We want a battery-powered six-rotor drone that sprays crops, sold through farm dealers to contractors and larger growers. They treat small, wet or steep fields where a tractor can't go. It has to carry 10 litres and stay up 12 minutes on a charge, starting with a full tank. It should put out at least 2.5 litres a minute through a line good for 3.9 bar. Keep it under 30 kg at take-off. One person has to get it ready without tools, fold it to stand in a 1.2 m square on a pickup bed, no more than 800 mm high, and refill it from a bucket with gloves on. It will land on stubble and furrows, work at 40 °C, and live in dust and drifting chemicals.

It runs at 44.4 V from two of the 22.2 V, 16 Ah packs our dealers already stock (190 x 77 x 65 mm, 1.95 kg each). Spray tips must be the standard flat-fan kind with a 15 mm flange. Dealers must be able to change a damaged arm with hand tools.

Plan on 1,000 a year. Parts and assembly should stay below about 3,000 dollars, or the dealer's margin is gone. We're a small plastics and light-metal shop. Our toolroom can't look after moulds whose cores unscrew or slide in at odd angles, and nobody here lays up carbon.

## Design

**1. What flight and landing ask**

- Mass: I budget 16 kg with packs and an empty tank, so 26 kg at take-off. Each rotor hovers at 26 × 9.81 / 6 = 42.5 N.
- Full throttle on full packs is 117 N a rotor. Six give 702 N, 2.75 times the weight, and this sizes the arms.
- Hard landing: I take 3 g, all on one skid. That is 26 × 9.81 × 3 / 2 = 383 N a leg.

**2. Propellers large enough for 12 minutes**

The propellers are 584 mm across on a 702 mm radius. Neighbouring rotors are then also 702 mm apart, with 118 mm between tips. A 500 mm propeller would allow shorter arms, but ideal hover power rises as 584/500, or 17%, and a full-tank hover would drop from 12.2 to 10.4 minutes.

The motors drive directly, which saves gears and their lubrication in dust. At 180 rpm/V the torque constant is 60 / (2π × 180) = 0.053 N m/A. The controller's continuous 25 A gives 1.3 N m and its 64 A peak 3.4 N m. Hover needs about 1.1 N m, an estimate to be tested. Two 698 bearings, 17.5 mm apart between centres, carry the shaft.

The blades are glass-filled nylon and fold on steel bushes. A 40 g blade pulls about 2 kN at 6,198 rpm. Across its eye that is 2,000 / ((24 − 8.2) × 6) = 21 MPa on average. The hole's edge sees a few times more, so fatigue in moist nylon must be worked out, and blades spun to failure, before release.

**3. Folding past the tank and nozzles**

Arms that fold straight down would swing the two drop nozzles in under the tank. Their tips hang 255 mm below the arms, and the pivots are only 234 mm from the centre, so the nozzles would meet there. So the arms fold sideways by 120° about vertical pivots, 234 mm from the centre. With the blades folded back along the arms, the pod noses lie 490 mm from the centre, in a 980 mm circle.

**4. A hinge that locks by hand**

The hinge carries 117 N × 468 mm = 55 N m. It is a 45 mm collar in two halves, with the pivot on one side and a lock screw on the other. The screw's 8 mm dog pins the outer half. If it takes half the bending over the 36 mm up to the collar's top edge, it sees about 0.8 kN. Five turns lift the dog 7.5 mm and free the arm. After about eight the screw comes right out and could be lost in a field, so it needs a stop that the model doesn't have yet.

Outboard of the hinge, a bought carbon tube (30 x 27 mm, 412.5 mm long) weighs 86 g, against 150 g in aluminium. Inboard, where bolts squeeze the tube, aluminium is cheaper and safer. At its outer bolt hole the nominal stress is at most 117 × 562 / 741 mm³ = 89 MPa. The hole's edge sees about 2.5 times that, some 220 MPa against a yield of at least 240 MPa, so the tube's fatigue life has still to be calculated.

**5. One body in place of a stack of plates**

Two carbon plates would need six tube clamps and leave the electronics open to spray. A single moulding in glass-filled nylon holds arms, legs and power board, and at 1,000 a year it serves the cost aim better. Six radial sockets would need slides at odd angles. I mould them as half-round saddles, alternately under and over each tube, and bore them in a jig.

**6. Liquid low, packs dry**

The tank sits between the legs, below and slightly forward of the centre of lift. The packs lie on its top, strapped to a plate, and slide out to the rear. Below the tank they would stand in every leak. On the body they would shade the satellite antennas.

The legs are 20 x 1.5 mm aluminium tube, leaning 19° out to skids that bridge furrows. At the socket's mouth the hard landing gives 383 × 171 / 375 mm³ = 175 MPa, even if the tank braces nothing; the tube yields at 240 MPa or more. If a furrow loads one leg alone, 350 MPa would bend it, so either the tank's bracing is shown to be enough or the tube gets a thicker wall. Plain sawn tube keeps the gear cheap to make and to replace.

The filler mouth is 91 mm wide, and its cap comes free in an eighth of a turn. Its thread is broken into lugs, so the cap draws without an unscrewing core.

**7. Two nozzles under the side rotors**

Two 110-04 tips give 2 × 1.6 = 3.2 L/min at 3 bar. Four smaller tips would double the valves and clog sooner. Liquid passes a strainer, a 5 L/min diaphragm pump with its own bypass valve, a flow meter and a tee to 8 mm hoses clipped under the side arms. Anti-drip valves keep the tips from dripping.

**8. Heat, spray and leads**

Each pod is cast aluminium. Its lower half is the controller's finned heat sink. The bell's fan draws air past the windings. Gaskets and grommets close the pods but for four 2 mm drain holes each, so the boards need varnish, all but their contacts; the model doesn't show it yet.

Arm leads run inside the tubes. Between cable bush and pod grommet they are 628 mm long over a 580 mm distance, and the 48 mm of slack serves the fold. The main leads are AWG4 for 6 × 16 + 3.8 = 100 A with all rotors at rated torque. Pump, avionics and sensors have fuses. The rotors have none, because a blown fuse would stop a rotor in flight.

**Making, at 1,000 machines a year**

- Injection moulded: body, canopy, blades, skid tees, caps, nozzles. Fine nozzle threads are cut afterwards.
- Die-cast: pod halves, leg sockets, lock levers. Bearing and stator seats are milled.
- Rotationally moulded: the tank, over blind brass inserts, so that no screw pierces its wall.
- Forged, then machined: both hinge halves, 6,000 of each.
- Turned: shafts, bells, lock screws, bushes, antenna and drop mounts.
- Laser-cut, and bent where needed: battery plate, pump plate, radar bracket. They need no dies.
- Sawn: inner arms, legs, skids, drop rods.
- Bought: stators and magnet rings, carbon tubes, pump, radars, flight controller, fittings, fasteners.

**Assembly and service**

1. Fit inserts, grommets and power board to the body, then inner arms, hinge forks and landing gear.
2. Bond and rivet the hinge tongues into the carbon tubes, and hang them on pivot and lock.
3. Wire and close each pod on the bench, thread its leads through the arm, then rivet and clamp it.
4. Equip the tank with plates, pump and radars, and screw it to the leg clamps.
5. Fit nozzles, hoses, electronics, canopy, propellers and packs.

To change an arm, a dealer lifts the canopy and electronics plate, unplugs two leads, and takes out the cable bush, pivot screw and lock screw. On a side arm the hose comes off too.

**Check against the brief**

- 10 litres: met; about 11.6 litres to the brim by estimate.
- Under 30 kg: met at 26 kg. Adding up the pieces suggests half a kilogram more, to be weighed. Where a 25 kg class limit applies, it can't fly full.
- 12 minutes: met by calculation if the tank is sprayed out. In a hover, at most 3.5 kW for the first 3 minutes and about 1.6 kW for the other 9 take 415 of 710 Wh; climbs and turns come on top. Hovering full without spraying, 710 Wh / 3.5 kW = 12.2 minutes would drain the packs flat, so that isn't usable.
- 2.5 L/min: to be tested; 3.2 by the tips' rating.
- 3.9 bar: to be tested. With blocked tips, a plain pump at its rated torque could raise the pressure to 2π × 0.15 N m / 1.11 cm³ a turn = 8.5 bar, less losses. So the pump has a bypass valve in its head, from its outlet back to its inlet, as the tank has no opening for a return. It opens at 3 bar and is to pass all 5 L/min by 3.9 bar; 2.5 L/min through the tips needs only 3 × (2.5 / 3.2)² = 1.8 bar. Its setting has to be tested, and it adds about 10 g.
- 1.2 m square: met, 980 mm with blades folded.
- 800 mm high: met, 699 mm over the antennas.
- Ready without tools: met. The arms must be folded in stages, since each needs the next three out of its way, and only friction holds them folded; there is no stowage clip. On the road they could swing out and hit someone, so a strap with a hand buckle must come with each machine and go round all six pods; it isn't in the model yet. The folded circle is π × 0.98 = 3.1 m round, and the strap is to be 3.5 m long. Pulled tight, it draws each arm against its stop.
- Gloved refilling: to be tested.
- Stubble and furrows: open until the landing on one leg is solved (section 6), then to be tested, above all the pull on the body's leg inserts in a hard landing; the lowest fitting is 96 mm up.
- 40 °C, dust and chemicals: to be tested.
- Dealers' packs at 44.4 V: met, two in series. They have no cut-out of their own, and there is no stop button; pulling a main plug isolates the machine. Nobody can safely reach that plug under turning propellers, so a switch on the pilot's transmitter is to stop all six rotors through the flight controller. It needs a guard, because a slip in flight would drop the machine; the transmitter is still missing from the model.
- Standard tips: met, 15 mm flange.
- Arm change with hand tools: to be tested.
- 3,000 dollars: not costed; parts and assembly must be priced before release. The single body moulding, plain tube gear and shared pod castings serve it.

**To do next**

All four tests hold up the machine's release:

1. Block both tips and measure the pressure.
2. Try the remote stop with the propellers off.
3. Try the tied arms on a rough track.
4. Spin blades to failure.

design.py (build123d, millimetres) builds the pieces and their assembly, and ends with product, the parts list, where each made piece names the folder of its shop programs. Its other words: bodies: what moves as one, the first standing still; joins: how the copies of a body hold; joints: a tree, each at 0 in the pose drawn; stops: copies that meet at the end of a range; order: each copy with the way it comes from, and how far; show: about six seconds of the product at work; bends: pressed aside as the other moves; carries: the load of its use; yearly: how many are made in a year; spec: the ratings, loads, sizes and flows of such a product; drives: what moves each axis; tools: tool points with their payload; balances: it walks, flies, swims or balances; harnesses: wires and cables with their ends, holds and runs, cut to length. Part 1 of 4:

FILE: design.py
"""Agricultural spraying hexacopter, 10 litres: six folding arms, tank between the legs, two drop nozzles."""
import functools
import math

from build123d import *


# Layout. The nose points to -y; arm 1 points to +x, the others follow anticlockwise.
ARMS = 6
ARM_STEP = 360 / ARMS
ARM_Z = 590
HINGE_R = 234
ROTOR_R = 702
TUBE_D, TUBE_WALL = 30, 1.5
PROP_ANGLES = (107, 33, 165, 165, 105, 104)
DRAFT = 0.6
NUT_DEPTH = 0.54  # depth of an inside thread, in pitches
DRILL_POINT = 0.3  # length of a 118 degree point, in diameters

# Centre body, about the middle of the arm plane
BODY_ARM_FACE, BODY_FACET = 162, 157
BODY_HALF, BODY_LEAN, BODY_WALL = 32, 3, 4
DECK, RIB = 3, 1.3
RING_RIBS = (100, 120, 140)
CHANNEL_RIB = 18
WELL, WELL_WALL = 72, 2.6
ROOT_BOLTS, ROOT_GRIP = (100, 140), 19.3
SOCKET_D, SOCKET_END, CABLE_WAY = 30.1, 75.2, 27
SADDLE_WALL, SADDLE_STOCK, RUN_OUT = 2.5, 0.3, 3  # the drill runs out in a relief before the well's wall, on which the tube stops
TRAY_HOLES = [(x, y) for x in (-26, 26) for y in (-86, 86)]
TRAY_T = 2
POWER_BOARD_R, POWER_BOARD_FLAT, POWER_BOARD_Z, POWER_BOARD_T = 56, 48, -21, 2
POWER_BOARD_HOLES = [(x, y) for x in (-41, 41) for y in (-25, 25)]
MAIN_HOLE, MAIN_LEAD_HOLE, LEAD_HOLE, LEAD_HOLE_Y = 28, 6.3, 17, 60
FITTING_Z = -16
AERIAL_FACETS = (-30, -150)
AERIAL_HOLE_R, AERIAL_STUD = 137, 14
SMA_D, SMA_PITCH, SMA_END = 6.35, 0.706, 9  # 1/4-36 UNS, the thread of SMA sockets
REAR_FACET, STATUS_RISE, REAR_FLUTES = 90, 6, 8
PANEL_SCREW_X = 28

# Canopy
CANOPY_WALL, CANOPY_GAP, CANOPY_LEAN, CANOPY_CORNER = 2, 0.5, 1, 1.5
CANOPY_RIM, CANOPY_TOP, DOME_R = 2, 93, 297
FACET_TOP, FACET_HALF, FACET_SLOPE = 61, 30, 12
CANOPY_SCREW_Z = 10
GNSS_X, GNSS_PAD_Z, GNSS_STEM = 90, 85, 9
GNSS_WAY, GNSS_SEAL, GNSS_SCREW_R, GNSS_SCREW_ANGLES = 8, 27, 8, (20, 160, 270)  # unevenly spaced: a compass fits only facing the nose
WASHER_T, WASHER_GAP = 1, 0.8  # rubber washers under antenna mounts and on spray tips
GASKET_Z, GASKET_H, GASKET_T = 23, 7, 1
LIP_H, LIP_REACH, LIP_T = 3, 2, 0.6  # the gasket's lip, as it stands off the wall before the canopy is put on
COLLAR_D, COLLAR_L = 38, 10

# Arm hinge, a collar of two halves: x along the arm from the face on which they meet; the pivot stands on +y, the lock on -y
HINGE_D, HINGE_BORE, HINGE_HALF = 45, 21, 9
KNUCKLE_Y, FOLD = 24, 120  # with this offset a folded arm lies against the next hinge's lock boss
EAR_IN, EAR_OUT, EAR_GAP = 10, 17.5, 1.5
NOTCH_Y, NOTCH_R, FORGING_STOCK, FORGING_DRAFT = 14, 3, 1, 3
STUB_D, STUB_SEAT, STUB_END, STUB_RIVETS = 26.9, 9.5, 48, (21, 39)  # each half's stub is bonded and riveted inside its tube
PIVOT_D, PIVOT_BUSH_D, PIVOT_BUSH_L, PIVOT_WAVE = 6, 8, 6.5, 0.8
PIVOT_BUSH_TIGHT, PIVOT_BUSH_BORE = 0.03, 6.03  # the bore closes to a running fit as the bush is pressed into the knuckle
LOCK_D, LOCK_PITCH, LOCK_TURNS, LOCK_TAPPED, LOCK_DRILLED, DOG_D = 10, 1.5, 5, 15, 17.5, 8
LOCK_WAVE, POST_FOOT_D, POST_FOOT_TOP, POST_D = 0.5, 16, 23, 12
LEVER_Z, LEVER_HEAD, LEVER_H, LEVER_T, LEVER_L, LEVER_W = 27, 17, 8, 4, 45, 12
HOSE_CLIP_R, ARM_RING_R, HOSE_DROP, RING_R, RING_W = (300, 560), (330, 560), 26, 17, 8
RUBBER_BORE = TUBE_D - 0.8  # rubber rings are stretched onto the tubes
CABLE_BUSH_R, CABLE_BUSH_T, CABLE_BUSH_HOLE, CABLE_OFFSET = 80, 6, 9.6, 6

# Motor pod: z on the rotor's axis, from the arm's axis
POD_R, POD_WALL, POD_TOP = 35, 2, 24
POD_NOSE, POD_BACK, POD_SEAT, POD_RIVET, RIVET_SEAT = 47, -82, -46, -62.5, 18.5
POD_SCREWS = [(x, s * y) for x, y in ((-75, 20), (-50, 20), (32.5, 21.5)) for s in (-1, 1)]
POD_LUG, POD_SLIT = 6, 0.3
NECK_FINS, FIN_HALF = (-68.5, -64.5, -60.5, -56.5, -43.5, -39.5), 22
POD_WAY, POD_GROMMET_X = 19, POD_SEAT + 4
DRAIN_D, POD_DRAINS = 2, [(x, y) for x in (-22.5, 22.5) for y in (-18, 18)]
POD_SHIM, POD_GASKET_T = 6, 0.8  # the two front screws clamp on shims, the others grip the tube
POD_FLOOR, POD_BOTTOM = -10, -18
TOWER_D, TOWER_TOP = 24, 45
BEARING_D, BEARING_W, BEARING_Z = 19, 6, (20, 37.5)  # 698 bearings
BEARING_SEAT, PRELOAD_GAP = BEARING_D + 0.01, 1.5  # the outer rings slide in H7 seats; a wave spring under the upper one takes up the end play
SHAFT_D, SHAFT_HEAD, SHAFT_END = 8, 10, 17
STATOR_D, STATOR_Z, STATOR_H = 62, 28, 15
MOTOR_D, YOKE_BORE, BELL_RIM, MOTOR_TOP = 69.4, 66.4, 47, 52
AIR_INLET, FAN_SLOT, FAN_R = 2, (48, 50.5), 29  # cooling air enters under the yoke and leaves by a slot under the bell's lid
FAN_CELLS, FAN_CELL_W, FAN_CELL_R = 12, 8, (23.5, 26.5)
PHASE_X, PHASE_PITCH, PHASE_D, PHASE_END = 22, 4.6, 3.7, 20
ESC_R, ESC_TAB, ESC_Z, ESC_T = 31, 41, -7, 1.6
ESC_POWER, ESC_SIGNAL = (-23, -2), (-25.3, 8)
HEAT_PAD, HEAT_PAD_Z, HEAT_PAD_T = (2, 18, -21, 21), -8.7, 2
ESC_HOLES = [(-5, 26.5), (-5, -26.5)]
DROP_SCREWS = [(x, y) for x in (-10, 10) for y in (-10, 10)]

# Supply and currents; the power board's sockets as reference, place and turn
VOLTS, MOTOR_RATED_A, MOTOR_PEAK_A, PUMP_A, AVIONICS_A, SENSORS_A = 44.4, 25, 64, 3.4, 0.25, 0.15
HOVER_A, CLIMB_A = 12.5, 16  # from the packs, for one rotor: in a hover with a full tank, and at the rated torque
OUTLET_R = 37
BOARD_SOCKETS = {"pump": ("J14", (-2.5, 34.5), 0), "avionics": ("J15", (-32, 18.5), -30), "motors": ("J16", (47.5, -11.5), 90), "bus": ("J17", (-48, 12), -90),
                 "pump speed": ("J18", (6, 43), 180), "flow meter": ("J19", (-7, 43), 180), "obstacle radar": ("J20", (-6.5, -43), 0), "height radar": ("J21", (6.5, -43), 0)}

# Propeller, 23 x 8.8 inch: z from the top of the bell
BLADE_PIVOT, BLADE_FOLD = 22, 97
HUB_W, HUB_PAD, HUB_BAR, HUB_BLOCK = 22, 3, 10, 18
HUB_SCREWS = [(x, y) for x in (-5, 5) for y in (-15, 15)]
SHIM, WAVE_GAP, ROOT_T, ROOT_R, STRAP_T = 0.5, 0.7, 6, 12, 2  # a wave washer sets each blade's friction
BUSH_D, BUSH_SPIGOT, BUSH_SEAT = 8, 6, 2  # the bush is let into hub and strap, and the bolt clamps the three solid
ROOT_Z = HUB_BAR + SHIM + ROOT_T / 2
HUB_TOP = HUB_BAR + 2 * SHIM + ROOT_T + WAVE_GAP
# x from the pivot, leading edge, trailing edge, thickness, thickness at the edges, pitch angle
BLADE_ROWS = [(12, 11, -11, ROOT_T, ROOT_T, 0), (17, 11.1, -11.5, 5.9, 5.6, 1), (30, 12.5, -17, 5.6, 3.4, 10), (50, 17, -32, 4.8, 1.3, 18), (75, 19, -36, 4, 1, 18),
              (115, 18, -32, 3.6, 1, 14.5), (160, 15, -25, 3, 1, 11), (210, 12, -18, 2.4, 1, 8.7), (250, 9, -12, 1.9, 1, 7.5), (270, 4, -8, 1.5, 1, 7)]
BLADE_CAMBER = 0.028  # arch of the section, in chords

# Landing gear: a leg's own z runs up the leg from the skid's axis
LEG_D, LEG_WALL, LEG_LEAN, LEG_Y, LEG_L = 20, 1.5, 19, 65, 548
SKID_X, SKID_L, FOOT_D, FOOT_L = 267, 580, 35, 56
SKID_Z = FOOT_D / 2
LEG_REACH = (ARM_Z - BODY_HALF - SKID_Z) / math.cos(math.radians(LEG_LEAN))
LEG_TOP_X = SKID_X - LEG_REACH * math.sin(math.radians(LEG_LEAN))
LEG_SEAT, LEG_BOLT, LEG_GRIP, LEG_SOCKET_L, LEG_FLANGE = 10, 32, 14.27, 46, 4
LEG_SCREWS = [(x, y) for x in (-10, 14) for y in (-20, 20)]
LEG_INSERT_D, LEG_INSERT_L = 5.6, 8.1  # the usual hole of an M4 heat-set insert
TEE_SCREWS, TEE_LUG = [(s * y, z) for y, z in ((15, 16), (14, 42)) for s in (-1, 1)], 7
CLAMP_AT, CLAMP_L, CLAMP_R, CLAMP_BACK, CLAMP_FLANGE, CLAMP_HOLE_Y = 304, 28, 12.8, 15.5, 3.5, 20
CLAMP_EAR, CLAMP_SLIT, CLAMP_PINCH = 5.5, 2, [(16, -7), (16, 7)]

# Tank, in the product's frame
TANK_WALL = 3
INSERT_D, INSERT_FLATS, INSERT_L, INSERT_THREAD = 7, 8, 9, 7.6
TANK_FLOOR, TANK_BELT, TANK_DECK, TANK_SHOULDER, SUMP_Z = 200, 256, 329, 344, 152
TANK_HALF = SKID_X - (TANK_BELT - SKID_Z) * math.tan(math.radians(LEG_LEAN)) - CLAMP_BACK / math.cos(math.radians(LEG_LEAN))
NOSE_R, NOSE_SPLAY, NOSE_BLEND, TANK_BACK = 68, 16, 20, 150
KEEL_Z, KEEL_H, KEEL_SECTIONS = 255, 117, [(-300, 115), (40, 50)]  # nose and sump are oval across: middle, half height, and half widths along y
NOSE_FACE, RECESS_HALF, RECESS_TOP, RECESS_R, RECESS_FLARE, RECESS_RISE = -190, 57, 268, 38, 45, 18
NECK_Y, NECK_Z, NECK_TILT, NECK_D, NECK_H, NECK_BORE = -226, 336, 6, 106, 31, 91
NECK_DRAFT, NECK_SHOULDER = NECK_TILT + 0.5, 1.5  # with this draft the leaning neck draws upward
CAP_D, CAP_SKIRT, CAP_WALL, CAP_BOSS, CAP_SCALLOPS = 120, 11.5, 3, 14, 12
SEAL_T, SEAL_GAP = 2, 1.7  # only a narrow land on each neck presses its seal
OUTLET_Y, OUTLET_L, OUTLET_D, OUTLET_BORE, OUTLET_SKIRT = -72, 22, 40, 25, 6
NECK_LEAD, OUTLET_LEAD, THREAD_CREST, THREAD_FLANK, CAP_LUGS, LUG_GAP = 20, 4, 1, 30, 4, 44  # the gap between a neck's ribs is in degrees
# The necks' moulded threads: root diameter, depth, play in the cap, lead, starts, and the height of the first lug's seat
FILLER_THREAD, OUTLET_THREAD = (NECK_D, 2.2, 0.6, NECK_LEAD, 4, 18), (OUTLET_D, 1.5, 0.4, OUTLET_LEAD, 1, 12)
PLATE_T, WEBBING = 2, 2
DECK_HOLE, PUMP_PLATE_HOLE, BRACKET_HOLE, CLAMP_HOLE, WIDE_WASHER_T = 7.5, 7, 6.5, 6.5, 1.2  # wide holes take up the scatter of the tank's shrinkage
MAT_T, DECK_SPACER, PUMP_SPACER = 1, 6, 3  # the straps cross under the battery plate
PLATE_Z = TANK_DECK + DECK_SPACER
PLATE_SCREWS = [(x, y) for x in (-70, 70) for y in (-90, 90)]
PACK = (190, 77, 65)
PACK_Y = PACK[1] / 2
PUMP_PLATE_SCREWS = [(x, y) for x in (-48, 48) for y in (20, 48)]
PUMP_SCREWS = [(x, y) for x in (-28, 28) for y in (54, 94)]
PUMP_TOP = TANK_FLOOR - PUMP_SPACER - PLATE_T
PUMP_Y, PUMP_PORT_Y, PUMP_PORT_X, PUMP_Z = 46, 64, 38, PUMP_TOP - 26
METER_X, METER_Y, METER_Z, METER_SEAL_T = -20, 6, 114, 2.5
BRACKET_SCREWS, BRACKET_TOP, SHELF_Z = [(-24, 246), (24, 246)], 255, 166
RADAR, RADAR_Z, RADAR_PIVOT = (62, 17, 64), 207, (15, 223)
ALTIMETER, ALTIMETER_AT, ALTIMETER_PITCH = (46, 30, 14), (-14, 22), 32
BEND_R = 2

# Drop nozzle, below the pod's origin
DROP_FLANGE, DROP_PORT, DROP_MOUNT_END = 3.5, -70, -82
ROD_D, ROD_WALL, ROD_L, ROD_THREAD = 16, 1.5, 98, 14
NOZZLE_Z = DROP_MOUNT_END - ROD_L
VALVE_Z, VALVE_FACE, NOZZLE_END = -24, 22, -60
TIP_Z = NOZZLE_Z + NOZZLE_END - WASHER_GAP
RING_GROOVE, RING_SEAT, RING_LEAD = 12.65, 14.25, 0.9  # the O-rings pass a 20 degree lead-in and are squeezed by a fifth, on a seat that the tap clears
RING_LAND, RING_END = 1, 3  # the groove's sides, from the shoulder: the land keeps the ring on its seat, clear of the lead-in
R18, R18_PITCH = 9.73, 0.907  # R1/8 taper pipe thread, drawn and tapped as a parallel one
TIP_D, TIP_PITCH = 17.46, 1.588  # 11/16-16 UN, the usual thread of spray tip nuts

LOW = (Align.CENTER, Align.CENTER, Align.MIN)
CUT, KEEP = Mode.SUBTRACT, Mode.INTERSECT


def slope(degrees):
    return math.tan(math.radians(degrees))


def outline(points, plane=Plane.XY, radius=0):
    """A polygon on a plane, with its corners rounded."""
    with BuildSketch(plane) as s:
        Polygon(*points, align=None)
        if radius:
            fillet(s.vertices(), radius)
    return s.sketch


def both_sides(half):
    return [*half, *[(-x, y) for x, y in reversed(half)]]


def turned(points, plane=Plane.XY, mode=Mode.ADD):
    """Revolves a half section of (radius, height) about the plane's normal."""
    section = outline(points, Plane(plane.origin, x_dir=plane.x_dir, z_dir=-plane.y_dir))
    revolve(section, Axis(plane.origin, plane.z_dir), mode=mode)


def pins(spots, d, start, end, plane=Plane.XY, draft=0):
    """Round bodies at spots of a plane: d across at start, narrowing by the draft toward end."""
    way, length = math.copysign(1, end - start), abs(end - start)
    bases = [Plane(plane.from_local_coords((x, y, start)), x_dir=plane.x_dir, z_dir=plane.z_dir * way) for x, y in spots]
    return [Solid.make_cone(d / 2, d / 2 - length * slope(draft), length, b) if draft else Solid.make_cylinder(d / 2, length, b) for b in bases]


def rounds(spots, d, start, end, plane=Plane.XY, draft=0, mode=Mode.ADD):
    """Round bosses or holes."""
    add(pins(spots, d, start, end, plane, draft), mode=mode)


def drilled(mouth, d, depth):
    """The room that a twist drill leaves under a place whose z points out of the work."""
    section = Wire.make_polygon([(0, 0, 1), (d / 2, 0, 1), (d / 2, 0, -depth), (0, 0, -depth - DRILL_POINT * d)])
    return Solid.revolve(Face(section), 360, Axis.Z).moved(mouth)


def cored(d, pitch, mouth, floor):
    """The half section of the hole that is moulded for an inside thread: lead-in, and a drafted bore with stock."""
    r, inward = d / 2 - NUT_DEPTH * pitch - 0.15, math.copysign(1, floor - mouth)
    return [(d / 2 + 0.6, mouth), (r, mouth + inward * (d / 2 + 0.6 - r)), (r - abs(floor - mouth) * slope(DRAFT), floor)]


def threaded(d, pitch, mouth, floor):
    """The same hole with its thread cut."""
    # the nozzles' fine threads are cut in moulded blanks instead of being moulded
    return [(d / 2 + 0.6, mouth), (d / 2, mouth + math.copysign(0.6, floor - mouth)), (d / 2, floor)]


def helical(section, pitch, turns):
    """A section of (radius, height), swept right-handed about z."""
    r, z = section[0]
    face = Face(Wire.make_polygon([(x, 0, y) for x, y in section]))
    return Solid.sweep(face, Edge.make_helix(pitch, turns * pitch, r, (0, 0, z)), is_frenet=True)


def block(x, y, z, mode=Mode.ADD):
    """A box between two values along each axis."""
    add(Solid.make_box(x[1] - x[0], y[1] - y[0], z[1] - z[0], Plane((x[0], y[0], z[0]))), mode=mode)


def inset(points, by):
    """An anticlockwise polygon with every side moved inward."""
    moved = []
    for a, b, c in zip(points[-1:] + points, points, points[1:] + points[:1]):
        u, v = (Vector(b) - Vector(a)).normalized(), (Vector(c) - Vector(b)).normalized()
        step = Vector(-u.Y - v.Y, u.X + v.X) * (by / (1 + u.dot(v)))
        moved.append((b[0] + step.X, b[1] + step.Y))
    return moved


def faceted(points, levels, plane=Plane.XY):
    """A solid of flat facets: the polygon at each (height, inset)."""
    rings = [[plane.from_local_coords((x, y, z)) for x, y in inset(points, by)] for z, by in levels]
    faces = [Face(Wire.make_polygon(r)) for r in (rings[0], rings[-1])]
    faces += [Face(Wire.make_polygon([a[k - 1], a[k], b[k], b[k - 1]])) for a, b in zip(rings, rings[1:]) for k in range(len(a))]
    return Solid(Shell(faces)).fix()


def oblong(x0, x1, y0, y1):
    return [(x0, y0), (x1, y0), (x1, y1), (x0, y1)]


def polar(r, degrees):
    return (r * math.cos(math.radians(degrees)), r * math.sin(math.radians(degrees)))


CENTRE = [(0, 0)]
FACETS = [ARM_STEP * (k + 0.5) for k in range(ARMS)]
LEGS = [Rot(0, 0, side) * Pos(SKID_X, y, SKID_Z) * Rot(0, -LEG_LEAN, 0) for side in (0, 180) for y in (-LEG_Y, LEG_Y)]
for k in range(ARMS):
    BOARD_SOCKETS[f"arm {k + 1}"] = (f"J{k + 2}", polar(30, ARM_STEP * k), ARM_STEP * k + 90)
    BOARD_SOCKETS[f"throttle {k + 1}"] = (f"J{k + 8}", polar(41, ARM_STEP * k), ARM_STEP * k + 90)
NECK = Pos(0, NECK_Y, NECK_Z) * Rot(NECK_TILT, 0, 0)
ALONG_X, ALONG_Y, FLIP = Rot(0, 90, 0), Rot(-90, 0, 0), Rot(180, 0, 0)
SPOUT = Pos(0, OUTLET_Y, SUMP_Z) * FLIP


def on_lower_wall(angle):
    """A place on a facet of the body below the canopy: z outward, x downward."""
    return Rot(0, 0, angle) * Pos(BODY_FACET + FITTING_Z * slope(BODY_LEAN), 0, FITTING_Z) * Rot(0, 90 + BODY_LEAN, 0)


def on_canopy_seat(angle):
    """Where a canopy screw enters the body: z outward."""
    return Rot(0, 0, angle) * Pos(BODY_FACET + CANOPY_GAP - CANOPY_SCREW_Z * slope(CANOPY_LEAN), 0, CANOPY_SCREW_Z) * Rot(0, 90 - CANOPY_LEAN, 0)


# Inserts in the tank's wall, z outward: clamps, battery plate, pump plate, radar bracket, and spares on shoulders and nose
CLAMP_SEATS = [leg * Pos(-CLAMP_BACK, y, CLAMP_AT) * ALONG_X for leg in LEGS for y in (-CLAMP_HOLE_Y, CLAMP_HOLE_Y)]
DECK_SEATS, FLOOR_SEATS = [Pos(x, y, TANK_DECK) for x, y in PLATE_SCREWS], [Pos(x, y, TANK_FLOOR) * FLIP for x, y in PUMP_PLATE_SCREWS]
NOSE_SEATS = [Pos(x, NOSE_FACE, z) * Rot(90, 0, 0) for x, z in BRACKET_SCREWS]
SPARE_SEATS = [Pos(x, y, TANK_SHOULDER) for x in (-123, 123) for y in (-LEG_Y, LEG_Y)] + [Pos(x, NOSE_FACE, 196) * Rot(90, 0, 0) for x in (-47, 47)]
TANK_SEATS = CLAMP_SEATS + DECK_SEATS + FLOOR_SEATS + NOSE_SEATS + SPARE_SEATS
GNSS_SCREWS = [polar(GNSS_SCREW_R, a) for a in GNSS_SCREW_ANGLES]
STATUS_SEAT = on_lower_wall(REAR_FACET) * Pos(-STATUS_RISE, 0, 0)
LEG_BOSSES = [(s * (LEG_TOP_X + x), s * (leg_y + y)) for s in (1, -1) for leg_y in (-LEG_Y, LEG_Y) for x, y in LEG_SCREWS]


# ---------------------------------------------------------------- centre body and canopy

def twelve_sides(arm_face, facet):
    """The body's plan: six faces square to the arms and six facets between them."""
    half = 2 * facet - math.sqrt(3) * arm_face
    corner, spread = math.hypot(arm_face, half), math.degrees(math.atan2(half, arm_face))
    return [polar(corner, ARM_STEP * k + s * spread) for k in range(ARMS) for s in (-1, 1)]


BODY_PLAN = twelve_sides(BODY_ARM_FACE, BODY_FACET)
# Mouth, diameter and depth: arm sockets, canopy inserts, aerial threads, status lamp, camera panel
BODY_BORES = [(Rot(0, 0, ARM_STEP * k) * Pos(BODY_ARM_FACE, 0, 0) * ALONG_X, d, BODY_ARM_FACE - r) for k in range(ARMS) for d, r in ((SOCKET_D, SOCKET_END + RUN_OUT / 2), (CABLE_WAY, WELL - 3))]
BODY_BORES += [(on_canopy_seat(a), 4, 6) for a in FACETS] + [(on_lower_wall(a), 6, 18) for a in AERIAL_FACETS] + [(STATUS_SEAT, 6.1, 18)]
BODY_BORES += [(on_lower_wall(-90) * Pos(0, y, 0), d, depth) for y, d, depth in ((-PANEL_SCREW_X, 2.4, 12), (0, 10, 6), (PANEL_SCREW_X, 2.4, 12))]


def well_form():
    return faceted(twelve_sides(WELL, WELL), [(DECK - BODY_HALF, 2 * BODY_HALF * slope(DRAFT)), (BODY_HALF, 0)])


def rib_cells():
    """The pockets between the ribs, as anticlockwise polygons."""
    with BuildSketch() as cells:
        Polygon(*inset(BODY_PLAN, BODY_WALL), align=None)
        for r in reversed(RING_RIBS):
            Polygon(*twelve_sides(r + RIB / 2, r + RIB / 2), align=None, mode=CUT)
            Polygon(*twelve_sides(r - RIB / 2, r - RIB / 2), align=None)
        Polygon(*twelve_sides(WELL + WELL_WALL, WELL + WELL_WALL), align=None, mode=CUT)
        with PolarLocations(120, ARMS):
            with Locations((0, CHANNEL_RIB), (0, -CHANNEL_RIB)):
                Rectangle(110, RIB, mode=CUT)
        with PolarLocations((RING_RIBS[-1] + WELL) / 2, ARMS, FACETS[0]):
            Rectangle(RING_RIBS[-1] - WELL, RIB, mode=CUT)
    polygons = [[((e @ 0).X, (e @ 0).Y) for e in f.outer_wire().order_edges()] for f in cells.faces()]
    return [p if sum(a[0] * b[1] - a[1] * b[0] for a, b in zip(p, p[1:] + p[:1])) > 0 else p[::-1] for p in polygons]


# Each arm lies in two half-round saddles, as its thrust presses it: under the tube's end and over its mouth. Side, from, to:
SADDLES = [(-1, WELL + 1, RING_RIBS[1]), (1, RING_RIBS[1], BODY_ARM_FACE - 1)]
SADDLE_R, LEAD_FACETS = SOCKET_D / 2 - SADDLE_STOCK, (*AERIAL_FACETS, REAR_FACET)


def round_the_body(shapes):
    return [shape.rotate(Axis.Z, ARM_STEP * k) for k in range(ARMS) for shape in shapes]


def saddle_hollow(r, side):
    """A half round along the first arm, open through the deck."""
    with BuildSketch(Plane.YZ) as s:
        Circle(r)
        Polygon(*both_sides([(r, 0), (r + 0.05, -side * DECK / 2), (20, -side * DECK / 2), (20, -side * 40)])[::-side], align=None)
    return Solid.extrude(s.sketch.face(), (200, 0, 0))


def channel_pockets(cells):
    """The pockets along the first arm: on a saddle's back, and from the other side through the deck into its hollow."""
    bolts, pockets = [(r, 0) for r in ROOT_BOLTS], []
    for cell in cells:
        side = next(s for s, start, end in SADDLES if start < cell[0][0] < end)
        with BuildSketch(Plane.YZ) as back:
            Circle(SOCKET_D / 2 + SADDLE_WALL)
            Rectangle(2 * CHANNEL_RIB, CHANNEL_RIB)
        relief = faceted(oblong(WELL, SOCKET_END + RUN_OUT, -25, 25), [(side * 16, 0.6), (-side * BODY_HALF, 0)]) & saddle_hollow(SOCKET_D / 2 + SADDLE_STOCK, side)
        behind = faceted(cell, [(side * DECK / 2, BODY_HALF * slope(DRAFT)), (side * BODY_HALF, 0)]) - Solid.extrude(back.sketch.face(), (200, 0, 0))
        through = faceted(cell, [(side * 16, (BODY_HALF + 16) * slope(DRAFT)), (-side * BODY_HALF, 0)]) & (saddle_hollow(SADDLE_R, side) + relief.solid())
        pockets += behind.cut(*pins(bolts, 12.5, 0, side * BODY_HALF, draft=DRAFT)).solids()
        pockets += through.solid().cut(*pins(bolts, 12.8, side * 16, -side * BODY_HALF, draft=DRAFT)).solids()
    return pockets


def centre_body(bored):
    """A deck with ribs above and below, round a well for the power board: as moulded, or with its sockets bored."""
    lean, floor = BODY_HALF * slope(BODY_LEAN), DECK - BODY_HALF
    bolts = [polar(r, ARM_STEP * k) for k in range(ARMS) for r in ROOT_BOLTS]
    bosses = [*pins(LEG_BOSSES, 11, 0, -BODY_HALF, draft=DRAFT), *pins(TRAY_HOLES, 8.6, 0, BODY_HALF, draft=DRAFT),
              *pins([(x, 5.5 - BODY_FACET) for x in (-PANEL_SCREW_X, PANEL_SCREW_X)], 7, 0, -BODY_HALF, draft=DRAFT),
              *[faceted(oblong(AERIAL_HOLE_R - 6.5, BODY_FACET - 3, -6.2, 6.2), [(0, 0), (-BODY_HALF, 0.35)]).rotate(Axis.Z, a) for a in LEAD_FACETS]]
    cells = rib_cells()
    channels = [[cell for cell in cells if all(v.X > 0 and abs(v.Y) < CHANNEL_RIB for v in (Vector(c).rotate(Axis.Z, -ARM_STEP * k) for c in cell))] for k in range(ARMS)]
    rooms = [faceted(cell, [(s * DECK / 2, BODY_HALF * slope(DRAFT)), (s * BODY_HALF, 0)]) for cell in cells if cell not in sum(channels, []) for s in (1, -1)]
    spots, pockets = [boss.center() for boss in bosses], []
    for pocket in rooms + round_the_body(channel_pockets(channels[0])):
        box = pocket.bounding_box()
        near = [b for b, c in zip(bosses, spots) if box.center().Z * c.Z > 0 and box.min.X - 7 < c.X < box.max.X + 7 and box.min.Y - 7 < c.Y < box.max.Y + 7]
        pockets += [part for part in (pocket.cut(*near) if near else pocket).solids() if part.volume > 250]
    with BuildPart() as p:
        add(faceted(BODY_PLAN, [(-BODY_HALF, lean), (0, 0), (BODY_HALF, lean)]))
        add(well_form(), mode=CUT)
        seat = faceted(oblong(BODY_FACET - 2, BODY_FACET + CANOPY_GAP, -6, 6), [(0, 0), (16, 16 * slope(CANOPY_LEAN))])
        add([seat.rotate(Axis.Z, a) for a in FACETS])
        rounds(POWER_BOARD_HOLES, 8, floor, POWER_BOARD_Z, draft=1)
        # cored: bolt holes with their counterbores and nut traps, seats of the inserts, cable ways
        trap = faceted([polar(4.15, 60 * k) for k in range(6)], [(-BODY_HALF, -0.15), (-ROOT_GRIP, 0)])
        holes = [*pins(bolts, 8, BODY_HALF, ROOT_GRIP, draft=DRAFT), *[trap.moved(Pos(x, y)) for x, y in bolts],
                 *pins(bolts, 4.7, ROOT_GRIP, 0, draft=DRAFT), *pins(bolts, 4.7, -ROOT_GRIP, 0, draft=DRAFT),
                 *pins(LEG_BOSSES, LEG_INSERT_D + 0.8, -BODY_HALF, 0.4 - BODY_HALF, draft=45), *pins(LEG_BOSSES, LEG_INSERT_D, 0.4 - BODY_HALF, 9 - BODY_HALF),
                 *pins(LEG_BOSSES, 4.6, 9 - BODY_HALF, -DECK / 2, draft=DRAFT),
                 *pins(TRAY_HOLES, 4, BODY_HALF, BODY_HALF - 6), *pins(TRAY_HOLES, 3.7, BODY_HALF - 6, DECK / 2, draft=DRAFT),
                 *pins(POWER_BOARD_HOLES, 4, POWER_BOARD_Z, floor), *pins(CENTRE, MAIN_HOLE, -BODY_HALF, floor),
                 *pins([(0, -LEAD_HOLE_Y), (0, LEAD_HOLE_Y)], LEAD_HOLE, -BODY_HALF, floor),
                 *pins([polar(AERIAL_HOLE_R, a) for a in LEAD_FACETS], 9.4, BODY_HALF, floor, draft=DRAFT),
                 *[faceted(oblong(147.2, 150.6, -4.6, 4.6), [(-BODY_HALF, 0), (-DECK / 2, 0.3)]).rotate(Axis.Z, a) for a in LEAD_FACETS]]
        flute = faceted(oblong(-3, 3, BODY_FACET - lean - 0.7, BODY_FACET + 2), [(-BODY_HALF, 0), (12 - BODY_HALF, 0.2)])
        holes += [flute.moved(Pos(8.5 * (k - (REAR_FLUTES - 1) / 2), 0)) for k in range(REAR_FLUTES)]
        add(holes, mode=CUT)
        if bored:
            # the six sockets are moulded as saddles and bored to size instead of drawn by slanted slides
            add([drilled(*bore) for bore in BODY_BORES], mode=CUT)
        add(pockets, mode=CUT)
    return p.part


def make_centre_body():
    return centre_body(bored=True)


@functools.cache
def canopy_form(depth):
    """The canopy's shape at a depth under its skin: a dome with six raised facets on a twelve-sided skirt."""
    skirt = depth - CANOPY_GAP - CANOPY_WALL
    with BuildPart() as p:
        with Locations((0, 0, CANOPY_TOP - DOME_R)):
            Sphere(DOME_R - depth, rotation=(0, 90, 0))
        roof = inset(both_sides([(FACET_HALF + 30, -30), (FACET_HALF, 0)]), depth)
        for a in FACETS:
            face = Plane(Rot(0, 0, a) * Pos(BODY_FACET, 0, FACET_TOP) * Rot(0, FACET_SLOPE, 0) * Plane.YZ.offset(15).location)
            extrude(outline(roof, face, 10 - depth), -105)
        rounds([(-GNSS_X, 0), (GNSS_X, 0)], 36 - 1.4 * depth, GNSS_PAD_Z - depth, 55, draft=-20)
        walls = faceted(BODY_PLAN, [(0, skirt), (100, skirt + 100 * slope(CANOPY_LEAN))])
        add(walls.fillet(8 - depth, [e for e in walls.edges() if 1 < e.center().Z < 99]), mode=KEEP)
    return p.part


def canopy_hollow():
    """The room under the canopy, with its inside corners rounded."""
    hollow = canopy_form(CANOPY_WALL).solid()
    return hollow.fillet(CANOPY_CORNER, [edge for edge in ridges(hollow) if edge.center().Z > 1])


def canopy_notches():
    """The arches in the skirt over the arms' collars."""
    return [Solid.make_cylinder(COLLAR_D / 2 + 0.5, 20, Plane(Rot(0, 0, ARM_STEP * k) * Pos(BODY_ARM_FACE - 10, 0, 0) * ALONG_X)) for k in range(ARMS)]


@functools.cache
def canopy_moulding():
    with BuildPart() as p:
        add(canopy_form(0))
        split(bisect_by=Plane.XY.offset(CANOPY_RIM))
        add(canopy_hollow(), mode=CUT)
        add(canopy_notches(), mode=CUT)
        for spots, d in ((CENTRE, GNSS_WAY), (GNSS_SCREWS, 3.2)):
            rounds([(s * GNSS_X + x, y) for s in (-1, 1) for x, y in spots], d, GNSS_PAD_Z - 5, GNSS_PAD_Z + 1, mode=CUT)
    return p.part


def make_canopy():
    with BuildPart() as p:
        add(canopy_moulding())
        add([Solid.make_cylinder(1.7, 5, Plane(on_canopy_seat(a)).offset(-1)) for a in FACETS], mode=CUT)
    return p.part


def gasket_form(band, lip):
    """The room inside a face of the gasket, by how far its band and the edge of its lip stand off the body's wall."""
    levels = [(GASKET_Z, lip), (GASKET_Z + LIP_H, band), (GASKET_Z + GASKET_H, band)]
    return faceted(BODY_PLAN, [(z, z * slope(BODY_LEAN) - out) for z, out in levels])


def make_canopy_gasket():
    """A band round the body's wall, with a hanging lip that the canopy's skirt bends inward."""
    with BuildPart() as p:
        add(gasket_form(GASKET_T, LIP_REACH))
        add(gasket_form(0, LIP_REACH - LIP_T), mode=CUT)
    return p.part


def make_camera_panel():
    with BuildPart() as p:
        extrude(outline([(-11, -38), (11, -33), (11, 33), (-11, 38)], radius=4), 2)
        rounds([(0, -PANEL_SCREW_X), (0, PANEL_SCREW_X)], 3.4, 0, 2, mode=CUT)
    return p.part


def make_electronics_plate():
    with BuildPart() as p:
        extrude(outline(both_sides([(32, -93), (39, -72), (39, 72), (32, 93)]), radius=5), TRAY_T)
        rounds(TRAY_HOLES, 3.4, 0, TRAY_T, mode=CUT)
    return p.part


def make_damping_pad():
    with BuildPart() as p:
        extrude(outline(oblong(-24, 24, -15, 15), radius=4), 3)
    return p.part


MOUNT_BORE = GNSS_WAY + 2  # wider than the seal's hole, so that the lead lies on rubber
MOUNT_OUTLINE = [(12, GNSS_STEM), (12, 3.5), (17, 2), (17, -WASHER_GAP)]


def make_antenna_mount():
    """A hollow spacer through which the antenna is screwed to the canopy; its rim seats round the seal."""
    with BuildPart() as p:
        turned([(MOUNT_BORE / 2, GNSS_STEM), *MOUNT_OUTLINE, (GNSS_SEAL / 2 + 1, -WASHER_GAP), (GNSS_SEAL / 2 + 1, 0), (MOUNT_BORE / 2, 0)])
        rounds(GNSS_SCREWS, 3.2, 0, GNSS_STEM, mode=CUT)
    return p.part


# ---------------------------------------------------------------- arms

INNER_ARM_L = HINGE_R - STUB_SEAT - SOCKET_END
INNER_ARM_BOLTS, INNER_ARM_RIVETS = [r - SOCKET_END for r in ROOT_BOLTS], [HINGE_R - x - SOCKET_END for x in STUB_RIVETS]
OUTER_ARM_L = ROTOR_R + POD_SEAT - HINGE_R - STUB_SEAT


def make_root_collar():
    with BuildPart() as p:
        turned([(RUBBER_BORE / 2, 0), (COLLAR_D / 2, 0), (COLLAR_D / 2 - 0.2, COLLAR_L - 2), (17, COLLAR_L), (RUBBER_BORE / 2, COLLAR_L)])
        rounds([polar(COLLAR_D / 2 + 0.2, 15 * k + 7.5) for k in range(24)], 2, 2, COLLAR_L, mode=CUT)
    return p.part


def make_inner_arm():
    with BuildPart() as p:
        rounds(CENTRE, TUBE_D, 0, INNER_ARM_L, Plane.YZ)
        rounds(CENTRE, TUBE_D - 2 * TUBE_WALL, 0, INNER_ARM_L, Plane.YZ, mode=CUT)
        rounds([(x, 0) for x in INNER_ARM_BOLTS], 4.2, -20, 20, mode=CUT)
        rounds([(x, 0) for x in INNER_ARM_RIVETS], 3.2, 0, 20, Plane.XZ, mode=CUT)
    return p.part


def make_outer_arm():
    """Its rivet holes set the roll of the pod against the hinge."""
    with BuildPart() as p:
        rounds(CENTRE, TUBE_D, 0, OUTER_ARM_L, Plane.YZ)
        rounds(CENTRE, TUBE_D - 2 * TUBE_WALL, 0, OUTER_ARM_L, Plane.YZ, mode=CUT)
        rounds([(x - STUB_SEAT, 0) for x in STUB_RIVETS], 3.2, 0, 20, Plane.XZ, mode=CUT)
        rounds([(OUTER_ARM_L - POD_SEAT + POD_RIVET, 0)], 3.2, 0, 20, mode=CUT)
    return p.part


@functools.cache
def hinge_forging():
    """The blank of both halves: a round flange with a knuckle on each side, and the stub toward -x."""
    lean, high, stub = slope(FORGING_DRAFT), EAR_OUT + 1.6 * FORGING_STOCK, STUB_D / 2 + FORGING_STOCK
    with BuildSketch() as section:
        Polygon((FORGING_STOCK, 0), (FORGING_STOCK, HINGE_D / 2), (-HINGE_HALF, HINGE_D / 2 - (HINGE_HALF + FORGING_STOCK) * lean),
                (-HINGE_HALF, stub + (STUB_END - HINGE_HALF) * lean), (-STUB_END - FORGING_STOCK, stub), (-STUB_END - FORGING_STOCK, 0), align=None)
        fillet([v for v in section.vertices() if v.X < 0 < v.Y], 2)
    with BuildSketch() as plan:
        SlotCenterToCenter(2 * KNUCKLE_Y, 2 * HINGE_HALF, rotation=90)
        Polygon(*oblong(FORGING_STOCK, HINGE_D, -KNUCKLE_Y, KNUCKLE_Y), align=None, mode=CUT)
        with Locations((0, -KNUCKLE_Y), (0, KNUCKLE_Y)):
            Circle(HINGE_HALF)
    side = [(x + FORGING_STOCK, z) for z, x in both_sides([(high - 12 * lean, -12), (high, 0), (high - 12 * lean, 12)])]
    with BuildPart() as p:
        extrude(plan.sketch, HINGE_D, both=True)
        extrude(outline(side[::-1], Plane.XZ), HINGE_D, both=True, mode=KEEP)
        revolve(section.sketch, Axis.X)
    return p.part


# What is milled away beside the bore: the side, how near to the axis it comes, and between which heights
OPEN = HINGE_D / 2 + NOTCH_R
FORK_NOTCHES = [(1, NOTCH_Y - 1, EAR_OUT, OPEN), (1, NOTCH_Y, -EAR_IN, EAR_IN), (1, NOTCH_Y - 1, -OPEN, -EAR_OUT),
                (-1, NOTCH_Y - 1, EAR_OUT, OPEN), (-1, NOTCH_Y, -OPEN, EAR_GAP - EAR_IN)]
KNUCKLE_Z = (EAR_GAP - EAR_IN, EAR_IN - EAR_GAP - PIVOT_WAVE)
TONGUE_NOTCHES = [(-1, NOTCH_Y, KNUCKLE_Z[1], OPEN), (-1, NOTCH_Y, -OPEN, KNUCKLE_Z[0]), (1, NOTCH_Y, -EAR_IN, OPEN), (1, NOTCH_Y - 1, -OPEN, -EAR_OUT)]
STUB_OUTLINE = [(STUB_D / 2 - 0.7, -STUB_END), (STUB_D / 2, 1.5 - STUB_END), (STUB_D / 2, -STUB_SEAT)]
BORE_LEAD, BORE_MOUTH = 1, 2  # chamfers over which the arm's leads slide


def hinge_half(notches, pivot_y, pivot_d):
    r = HINGE_BORE / 2
    with BuildPart() as p:
        add(hinge_forging())
        turned([(0, -STUB_END - 2), (HINGE_D, -STUB_END - 2), (HINGE_D, -STUB_SEAT), *reversed(STUB_OUTLINE), (r + BORE_LEAD, -STUB_END), (r, BORE_LEAD - STUB_END),
                (r, -BORE_MOUTH), (r + BORE_MOUTH + 1, 1), (0, 1)], Plane.YZ, CUT)
        block((0, HINGE_HALF), (HINGE_HALF - KNUCKLE_Y - 0.2, KNUCKLE_Y - HINGE_HALF + 0.2), (-OPEN, OPEN), CUT)
        for side, near, low, high in notches:
            extrude(outline(oblong(*sorted((side * near, side * HINGE_D)), low, high), Plane.YZ, NOTCH_R), STUB_SEAT + 0.3, both=True, mode=CUT)
        rounds([(0, pivot_y)], pivot_d, -OPEN, OPEN, mode=CUT)
        rounds([(0, -pivot_y)], DOG_D, -OPEN, OPEN, mode=CUT)
        rounds([(-x, 0) for x in STUB_RIVETS], 3.2, 0, pivot_y, Plane.XZ, mode=CUT)
    return p.part


def make_hinge_fork():
    """The collar's inner half: two ears for the pivot, and the boss in which the lock screw runs."""
    with BuildPart() as p:
        add(hinge_half(FORK_NOTCHES, KNUCKLE_Y, PIVOT_D))
        add(drilled(Pos(0, -KNUCKLE_Y, EAR_OUT), LOCK_D - LOCK_PITCH, LOCK_DRILLED), mode=CUT)
        rounds([(0, -KNUCKLE_Y)], LOCK_D, EAR_OUT, EAR_OUT - LOCK_TAPPED, mode=CUT)
    return p.part


def make_hinge_tongue():
    """The outer half, fitted turned about z: a knuckle between the fork's ears, and a lug under its boss that takes the lock screw's dog."""
    return hinge_half(TONGUE_NOTCHES, -KNUCKLE_Y, PIVOT_BUSH_D)


BOLT_BORE = 4.1
PIVOT_BUSH_R = (PIVOT_BUSH_D + PIVOT_BUSH_TIGHT) / 2
PIVOT_BUSH = [(PIVOT_BUSH_D / 2 - 0.3, -PIVOT_BUSH_L), (PIVOT_BUSH_R, 0.6 - PIVOT_BUSH_L), (PIVOT_BUSH_R, 0), (PIVOT_D, 0), (PIVOT_D, EAR_GAP)]


def bush(outside, bore=BOLT_BORE):
    with BuildPart() as p:
        turned([(bore / 2, outside[0][1]), *outside, (bore / 2, outside[-1][1])])
    return p.part


def make_pivot_bush():
    return bush(PIVOT_BUSH, PIVOT_BUSH_BORE)


DOG_R, DOG_END, LOCK_SEAT = DOG_D / 2 - 0.04, 0.5 - EAR_OUT, EAR_OUT + LOCK_WAVE
LOCK_THREAD = (EAR_OUT - LOCK_TAPPED + 2.5, LOCK_SEAT - 3)
LOCK_SHANK = [(DOG_R - 0.6, DOG_END), (DOG_R, DOG_END + 1.6), (DOG_R, LOCK_THREAD[0]), (LOCK_D / 2, LOCK_THREAD[0] + 1), (LOCK_D / 2, LOCK_SEAT), (POST_FOOT_D / 2, LOCK_SEAT),
              (POST_FOOT_D / 2, POST_FOOT_TOP - 0.5)]
LOCK_POST = [(LOCK_D / 2 - 0.5, LEVER_Z + LEVER_H), (LOCK_D / 2 + 0.03, LEVER_Z + LEVER_H - 0.8), (LOCK_D / 2 + 0.03, LEVER_Z), (POST_D / 2, LEVER_Z), (POST_D / 2, POST_FOOT_TOP),
             (POST_FOOT_D / 2 - 0.5, POST_FOOT_TOP)]


def make_lock_screw():
    """The post on the collar. Its dog pins the tongue's lug in reamed holes, and its foot is drawn down on a wave washer; the top is knurled for the lever."""
    with BuildPart() as p:
        turned([(0, DOG_END), *LOCK_SHANK, *reversed(LOCK_POST), (0, LEVER_Z + LEVER_H)])
        turned(oblong(DOG_D / 2, LOCK_D, LOCK_THREAD[1], LOCK_SEAT), mode=CUT)
    return p.part


@functools.cache
def lever_casting():
    """A flat blade along x, flush with the top of its eye."""
    under = LEVER_H - LEVER_T
    with BuildPart() as p:
        with BuildSketch(Plane.XY.offset(under)) as s:
            Circle(LEVER_HEAD / 2)
            with Locations((LEVER_L / 2, 0)):
                SlotOverall(LEVER_L, LEVER_W)
            fillet([v for v in s.vertices() if abs(v.Y) > 1 and v.X < LEVER_HEAD], 8)
        extrude(amount=LEVER_T, taper=3)
        fillet(p.edges().group_by(Axis.Z)[-1], 1)
        rounds(CENTRE, LEVER_HEAD - 0.6, under, 0, draft=3)
        rounds(CENTRE, LOCK_D - 0.6, 0, LEVER_H, draft=3, mode=CUT)
    return p.part


def make_lock_lever():
    with BuildPart() as p:
        add(lever_casting())
        rounds(CENTRE, LOCK_D, 0, LEVER_H, mode=CUT)
    return p.part


def make_cable_bush():
    """A rubber plug in an arm's root. Its slit lets it onto the threaded leads, and closes as it is pushed in from the well."""
    with BuildPart() as p:
        with BuildSketch():
            Circle(TUBE_D / 2 - TUBE_WALL + 0.35)
            with Locations((0, CABLE_OFFSET)):
                Circle(CABLE_BUSH_HOLE / 2, mode=CUT)
            Polygon(*oblong(-0.4, 0.4, CABLE_OFFSET, TUBE_D), align=None, mode=CUT)
        extrude(amount=CABLE_BUSH_T)
    return p.part


def make_arm_ring():
    """A rubber ring for the arms that carry no hose."""
    with BuildPart() as p:
        turned(oblong(RUBBER_BORE / 2, RING_R, -RING_W / 2, RING_W / 2))
    return p.part


def make_hose_clip():
    """A rubber ring stretched over the arm, with an eye for the hose."""
    with BuildPart() as p:
        with BuildSketch() as s:
            Circle(RING_R)
            with Locations((HOSE_DROP, 0)):
                Circle(6.2)
            Polygon(*oblong(0, HOSE_DROP, -3, 3), align=None)
            fillet([v for v in s.vertices() if abs(v.Y) > 1], 1.5)
            Circle(RUBBER_BORE / 2, mode=CUT)
            with Locations((HOSE_DROP, 0)):
                Circle(4, mode=CUT)
        extrude(amount=RING_W / 2, both=True)
    return p.part


# ---------------------------------------------------------------- motor pods and propellers

NOSE_PLAN = [(20, -20), (POD_NOSE, -16), (POD_NOSE, 16), (20, 20)]
LAMP_HALF, LAMP_Z = 12, (-6, 7)
SHOULDER = (BEARING_Z[0] + BEARING_W, BEARING_Z[1] - PRELOAD_GAP)  # between the bearings: it takes thrust and weight
PHASE_WINDOW, PHASE_LEADS = oblong(PHASE_X - 4.5, PHASE_X + 4.5, -8, 8), [(PHASE_X, PHASE_PITCH * k) for k in (-1, 0, 1)]

def pod_openings():
    """The tube's seat, the cable way behind it and the lamp's window, shared by housing and cover."""
    turned([(0, POD_BACK), (15.6, POD_BACK), (TUBE_D / 2, POD_BACK + 0.6), (TUBE_D / 2, POD_SEAT), (POD_WAY / 2, POD_SEAT + 0.4), (POD_WAY / 2, -28), (0, -27)], Plane.YZ, CUT)
    extrude(outline(both_sides([(LAMP_HALF, LAMP_Z[0]), (LAMP_HALF + 0.4, 0), (LAMP_HALF, LAMP_Z[1])]), Plane.YZ.offset(POD_NOSE - 5)), 6, mode=CUT)


def pod_neck(fin_top):
    """The clamp's barrel, with fins that stand from the seam to a height."""
    turned([(0, POD_BACK), (15, POD_BACK), (17.5, POD_BACK + 0.3), (17.5, -28), (0, -28)], Plane.YZ)
    side = math.copysign(1, fin_top)
    profile = outline(both_sides([(FIN_HALF, -10 * side), (FIN_HALF - 1, fin_top)]), Plane.YZ, 0.4 * abs(fin_top))
    fin = (faceted(oblong(-1.1, 1.1, -30, 30), [(0, 0), (fin_top + side, 0.35)]) & Solid.extrude(profile.face().moved(Pos(-2, 0, 0)), (4, 0, 0))).solid()
    add([fin.moved(Pos(x, 0, 0)) for x in NECK_FINS])


@functools.cache
def pod_casting():
    """The pod's upper half as cast: it carries the stator's tower and half of the tube clamp."""
    under = POD_TOP - POD_WALL - 0.5
    with BuildPart() as p:
        rounds(CENTRE, 2 * POD_R, 0, POD_TOP, draft=1.5)
        fillet(p.edges().sort_by(Axis.Z)[-1], 1.5)
        pod_neck(12)
        rounds([(POD_RIVET, 0)], 7.4, 16, RIVET_SEAT, draft=3)
        add(faceted(NOSE_PLAN, [(0, 0), (11, 0.3), (15, 5)]))
        rounds(POD_SCREWS, 8.4, 0, POD_LUG, draft=2)
        split(bisect_by=Plane.XY.offset(POD_SLIT))
        turned([(0, 0), (POD_R - POD_WALL, 0), (POD_R - POD_WALL - 0.8, under - 1), (POD_R - POD_WALL - 1.8, under), (13, under), (12, BEARING_Z[0]), (0, BEARING_Z[0])], mode=CUT)
        add(faceted(NOSE_PLAN, [(0, POD_WALL), (10, POD_WALL + 0.5), (13, 6)]), mode=CUT)
        pod_openings()
        turned([(0, POD_TOP), (14, POD_TOP), (13.8, STATOR_Z + 0.3), (12.7, STATOR_Z + 0.3), (12.3, TOWER_TOP), (0, TOWER_TOP)])
        low, high = SHOULDER[0] - 0.4, SHOULDER[1] + 0.4
        turned([(0, 15), (9.2, 15), (9.2, BEARING_Z[0]), (9, low), (8.2, low), (7.8, high), (9, high), (9.25, TOWER_TOP), (0, TOWER_TOP)], mode=CUT)
        add(faceted(PHASE_WINDOW, [(under - 1, 0), (POD_TOP, 0.3)]), mode=CUT)
    return p.part


def make_pod_housing():
    with BuildPart() as p:
        add(pod_casting())
        turned([(TOWER_D / 2, STATOR_Z), (15, STATOR_Z), (15, TOWER_TOP), (TOWER_D / 2 - 0.4, TOWER_TOP), (TOWER_D / 2, TOWER_TOP - 0.4)], mode=CUT)
        for mouth, floor in zip((BEARING_Z[0], TOWER_TOP), SHOULDER):
            turned([(0, mouth), (BEARING_D / 2 + 0.4, mouth), (BEARING_SEAT / 2, mouth + math.copysign(0.4, floor - mouth)), (BEARING_SEAT / 2, floor), (0, floor)], mode=CUT)
        rounds(POD_SCREWS, 3.4, 0, POD_LUG, mode=CUT)
        rounds([(POD_RIVET, 0)], 3.2, 0, RIVET_SEAT, mode=CUT)
    return p.part


@functools.cache
def cover_casting():
    """The pod's lower half as cast: the other half of the clamp, and the controller's finned heat sink."""
    skin = POD_FLOOR - POD_WALL
    with BuildPart() as p:
        rounds(CENTRE, 2 * POD_R, 0, skin, draft=2)
        pod_neck(POD_BOTTOM - 1)
        add(faceted(NOSE_PLAN, [(0, 0), (skin, 0.4)]))
        rounds(POD_SCREWS, 8.4, 0, -POD_LUG - 1, draft=2)
        split(bisect_by=Plane.XY.offset(-POD_SLIT), keep=Keep.BOTTOM)
        add(faceted(oblong(-4.2, 4.2, POD_R - 1.5, POD_R), [(-POD_SLIT, 0), (-POD_SLIT - 2, 0.05)]))  # a flat for the gate
        spans = {x: math.sqrt((POD_R - 2) ** 2 - (abs(x) + 1) ** 2) for x in range(-25, 31, 5)}
        add([faceted(oblong(x - 1, x + 1, -y, y), [(skin, 0), (POD_BOTTOM + 0.5, 0.3)]) for x, y in spans.items()])
        rounds(DROP_SCREWS + ESC_HOLES, 9.6, skin, POD_BOTTOM, draft=3)
        rounds(CENTRE, 2 * (POD_R - POD_WALL), 0, POD_FLOOR, draft=3, mode=CUT)
        add(faceted(NOSE_PLAN, [(0, POD_WALL), (POD_FLOOR, POD_WALL + 0.55)]), mode=CUT)
        pod_openings()
        rounds(ESC_HOLES, 7, POD_FLOOR, ESC_Z, draft=5)
        add(faceted(oblong(*HEAT_PAD), [(POD_FLOOR, -1.4), (HEAT_PAD_Z + 0.8, -1.2)]))
        add(faceted(oblong(*HEAT_PAD), [(HEAT_PAD_Z, 0), (ESC_Z, -0.05)]), mode=CUT)
    return p.part


def make_pod_cover():
    with BuildPart() as p:
        add(cover_casting())
        rounds(POD_SCREWS, 3, 0, -POD_LUG - 1, mode=CUT)
        rounds(ESC_HOLES, 3, ESC_Z, ESC_Z - 6.5, mode=CUT)
        rounds(DROP_SCREWS, 3, POD_BOTTOM, POD_BOTTOM + 6.3, mode=CUT)
        rounds(POD_DRAINS, DRAIN_D, POD_FLOOR, POD_BOTTOM, mode=CUT)
    return p.part


def make_lamp_lens():
    """A hollow lens with a flange behind the pod's window; z points outward."""
    face = oblong(-LAMP_Z[1], -LAMP_Z[0], -LAMP_HALF, LAMP_HALF)
    with BuildPart() as p:
        add(faceted(face, [(-1.5, -1.2), (0, -1.2)]))
        add(faceted(face, [(0, 0.05), (4.5, 0.15), (5.5, 1.2)]))
        hollow = faceted(face, [(-1.5, 1.6), (4, 1.9)])
        add(hollow.fillet(0.8, [e for e in hollow.edges() if e.center().Z > 0]), mode=CUT)
    return p.part


def make_pod_gasket():
    """One side of the seam between housing and cover, from the tube to the lens; squeezed by a quarter."""
    side = [(x, y) for x, y in POD_SCREWS if y > 0]
    with BuildPart() as p:
        with BuildSketch():
            Circle(POD_R)
            Polygon(*NOSE_PLAN, align=None)
            Polygon(*oblong(POD_BACK + 1, -20, 0, 17.5), align=None)
            with Locations(*side):
                Circle(4.2)
                Circle(1.6, mode=CUT)
            with Locations(side[-1]):
                Circle(POD_SHIM / 2, mode=CUT)
            Circle(POD_R - POD_WALL, mode=CUT)
            Polygon(*inset(NOSE_PLAN, POD_WALL), align=None, mode=CUT)
            Polygon((-90, -40), (60, -40), (60, LAMP_HALF), (0, LAMP_HALF), (0, POD_WAY / 2), (POD_SEAT, POD_WAY / 2), (POD_SEAT, TUBE_D / 2), (-90, TUBE_D / 2),
                    align=None, mode=CUT)
        extrude(amount=POD_GASKET_T)
    return p.part


def make_pod_grommet():
    """Squeezed between housing and cover, it closes the cable way and grips the arm's leads."""
    return flat_ring(CABLE_BUSH_HOLE, POD_WAY + 0.7, CABLE_BUSH_T)


def make_phase_grommet():
    """Plugs the window in the pod's roof, and is tight on each of the stator's leads."""
    with BuildPart() as p:
        add(faceted(PHASE_WINDOW, [(PHASE_END + 0.5, 0.5), (PHASE_END + 1.5, -0.2), (POD_TOP, 0)]))
        extrude(outline(inset(PHASE_WINDOW, -1.2), Plane.XY.offset(POD_TOP), 1), 1.3)
        rounds(PHASE_LEADS, PHASE_D - 0.3, PHASE_END, STATOR_Z, mode=CUT)
    return p.part


SHAFT_SEAT = BEARING_Z[1] + BEARING_W + 0.5
JOURNAL_D, BELL_SEAT_D = SHAFT_D + 0.006, SHAFT_D + 0.024  # k5 for the bearings, r6 for the bell
SHAFT_OUTLINE = [(3.5, SHAFT_END), (JOURNAL_D / 2, SHAFT_END + 0.5), (JOURNAL_D / 2, SHAFT_SEAT), (BELL_SEAT_D / 2, SHAFT_SEAT + 0.5), (BELL_SEAT_D / 2, MOTOR_TOP),
                 (SHAFT_HEAD / 2, MOTOR_TOP), (SHAFT_HEAD / 2, MOTOR_TOP + 2.5)]
CLIP_GROOVE = (BEARING_Z[0] - 0.75, BEARING_Z[0])


def make_rotor_shaft():
    """Ground, and pressed into the bell; its head takes the thrust and centres the propeller hub. The groove takes a DIN 6799 clip, size 6."""
    with BuildPart() as p:
        turned([(0, SHAFT_END), *SHAFT_OUTLINE, (0, SHAFT_OUTLINE[-1][1])])
        turned(oblong(3, 5, *CLIP_GROOVE), mode=CUT)
    return p.part


BELL_NOSE, BELL_WEB = BEARING_Z[1] + BEARING_W, 46.5
BELL_HUB, BELL_RECESS, BELL_SPIGOT = 5.5, 31, YOKE_BORE - 0.06


def make_rotor_bell():
    """A flat lid over a radial fan: the cells under it throw the windings' air out through the slot in its rim."""
    with BuildPart() as p:
        turned([(SHAFT_D / 2, BELL_NOSE), (BELL_HUB, BELL_NOSE), (BELL_HUB, BELL_WEB), (BELL_RECESS, BELL_WEB), (BELL_RECESS, BELL_NOSE),
                (BELL_SPIGOT / 2 - 0.4, BELL_NOSE), (BELL_SPIGOT / 2, BELL_NOSE + 0.4),
                (BELL_SPIGOT / 2, BELL_RIM), (MOTOR_D / 2, BELL_RIM), (MOTOR_D / 2, MOTOR_TOP - 0.5), (MOTOR_D / 2 - 0.5, MOTOR_TOP),
                (SHAFT_D / 2 + 0.5, MOTOR_TOP), (SHAFT_D / 2, MOTOR_TOP - 0.5)])
        turned(oblong(FAN_R, MOTOR_D, *FAN_SLOT), mode=CUT)
        with BuildSketch(Plane.XY.offset(BELL_WEB)):
            with PolarLocations(sum(FAN_CELL_R) / 2, FAN_CELLS):
                SlotCenterToCenter(FAN_CELL_R[1] - FAN_CELL_R[0], FAN_CELL_W)
        extrude(amount=FAN_SLOT[1] - BELL_WEB, mode=CUT)
        rounds(HUB_SCREWS, 3, BELL_NOSE, MOTOR_TOP, mode=CUT)
    return p.part


def make_motor_board():
    with BuildPart() as p:
        with BuildSketch() as s:
            Circle(ESC_R)
            Polygon(*oblong(20, ESC_TAB, -10, 10), align=None)
            fillet([v for v in s.vertices() if abs(v.Y) > 1], 2)
            with Locations(*ESC_HOLES):
                Circle(1.6, mode=CUT)
            with Locations(ESC_POWER), GridLocations(0, 7.2, 1, 2):
                Circle(1.5, mode=CUT)
            with Locations((PHASE_X, 0)), GridLocations(0, 6, 1, 3):
                Circle(2.15 / 2, mode=CUT)
        extrude(amount=ESC_T)
    return p.part


def make_thermal_pad():
    with BuildPart() as p:
        extrude(outline(oblong(*HEAT_PAD), radius=3), HEAT_PAD_T)
    return p.part


def make_power_board():
    with BuildPart() as p:
        with BuildSketch():
            Circle(POWER_BOARD_R)
            Rectangle(3 * POWER_BOARD_R, 2 * POWER_BOARD_FLAT, mode=KEEP)
            with Locations(*POWER_BOARD_HOLES):
                Circle(1.6, mode=CUT)
            with GridLocations(14, 0, 2, 1):
                Circle(MAIN_LEAD_HOLE / 2, mode=CUT)
        extrude(amount=POWER_BOARD_T)
    return p.part


BLADE_BOLTS = [(-BLADE_PIVOT, 0), (BLADE_PIVOT, 0)]
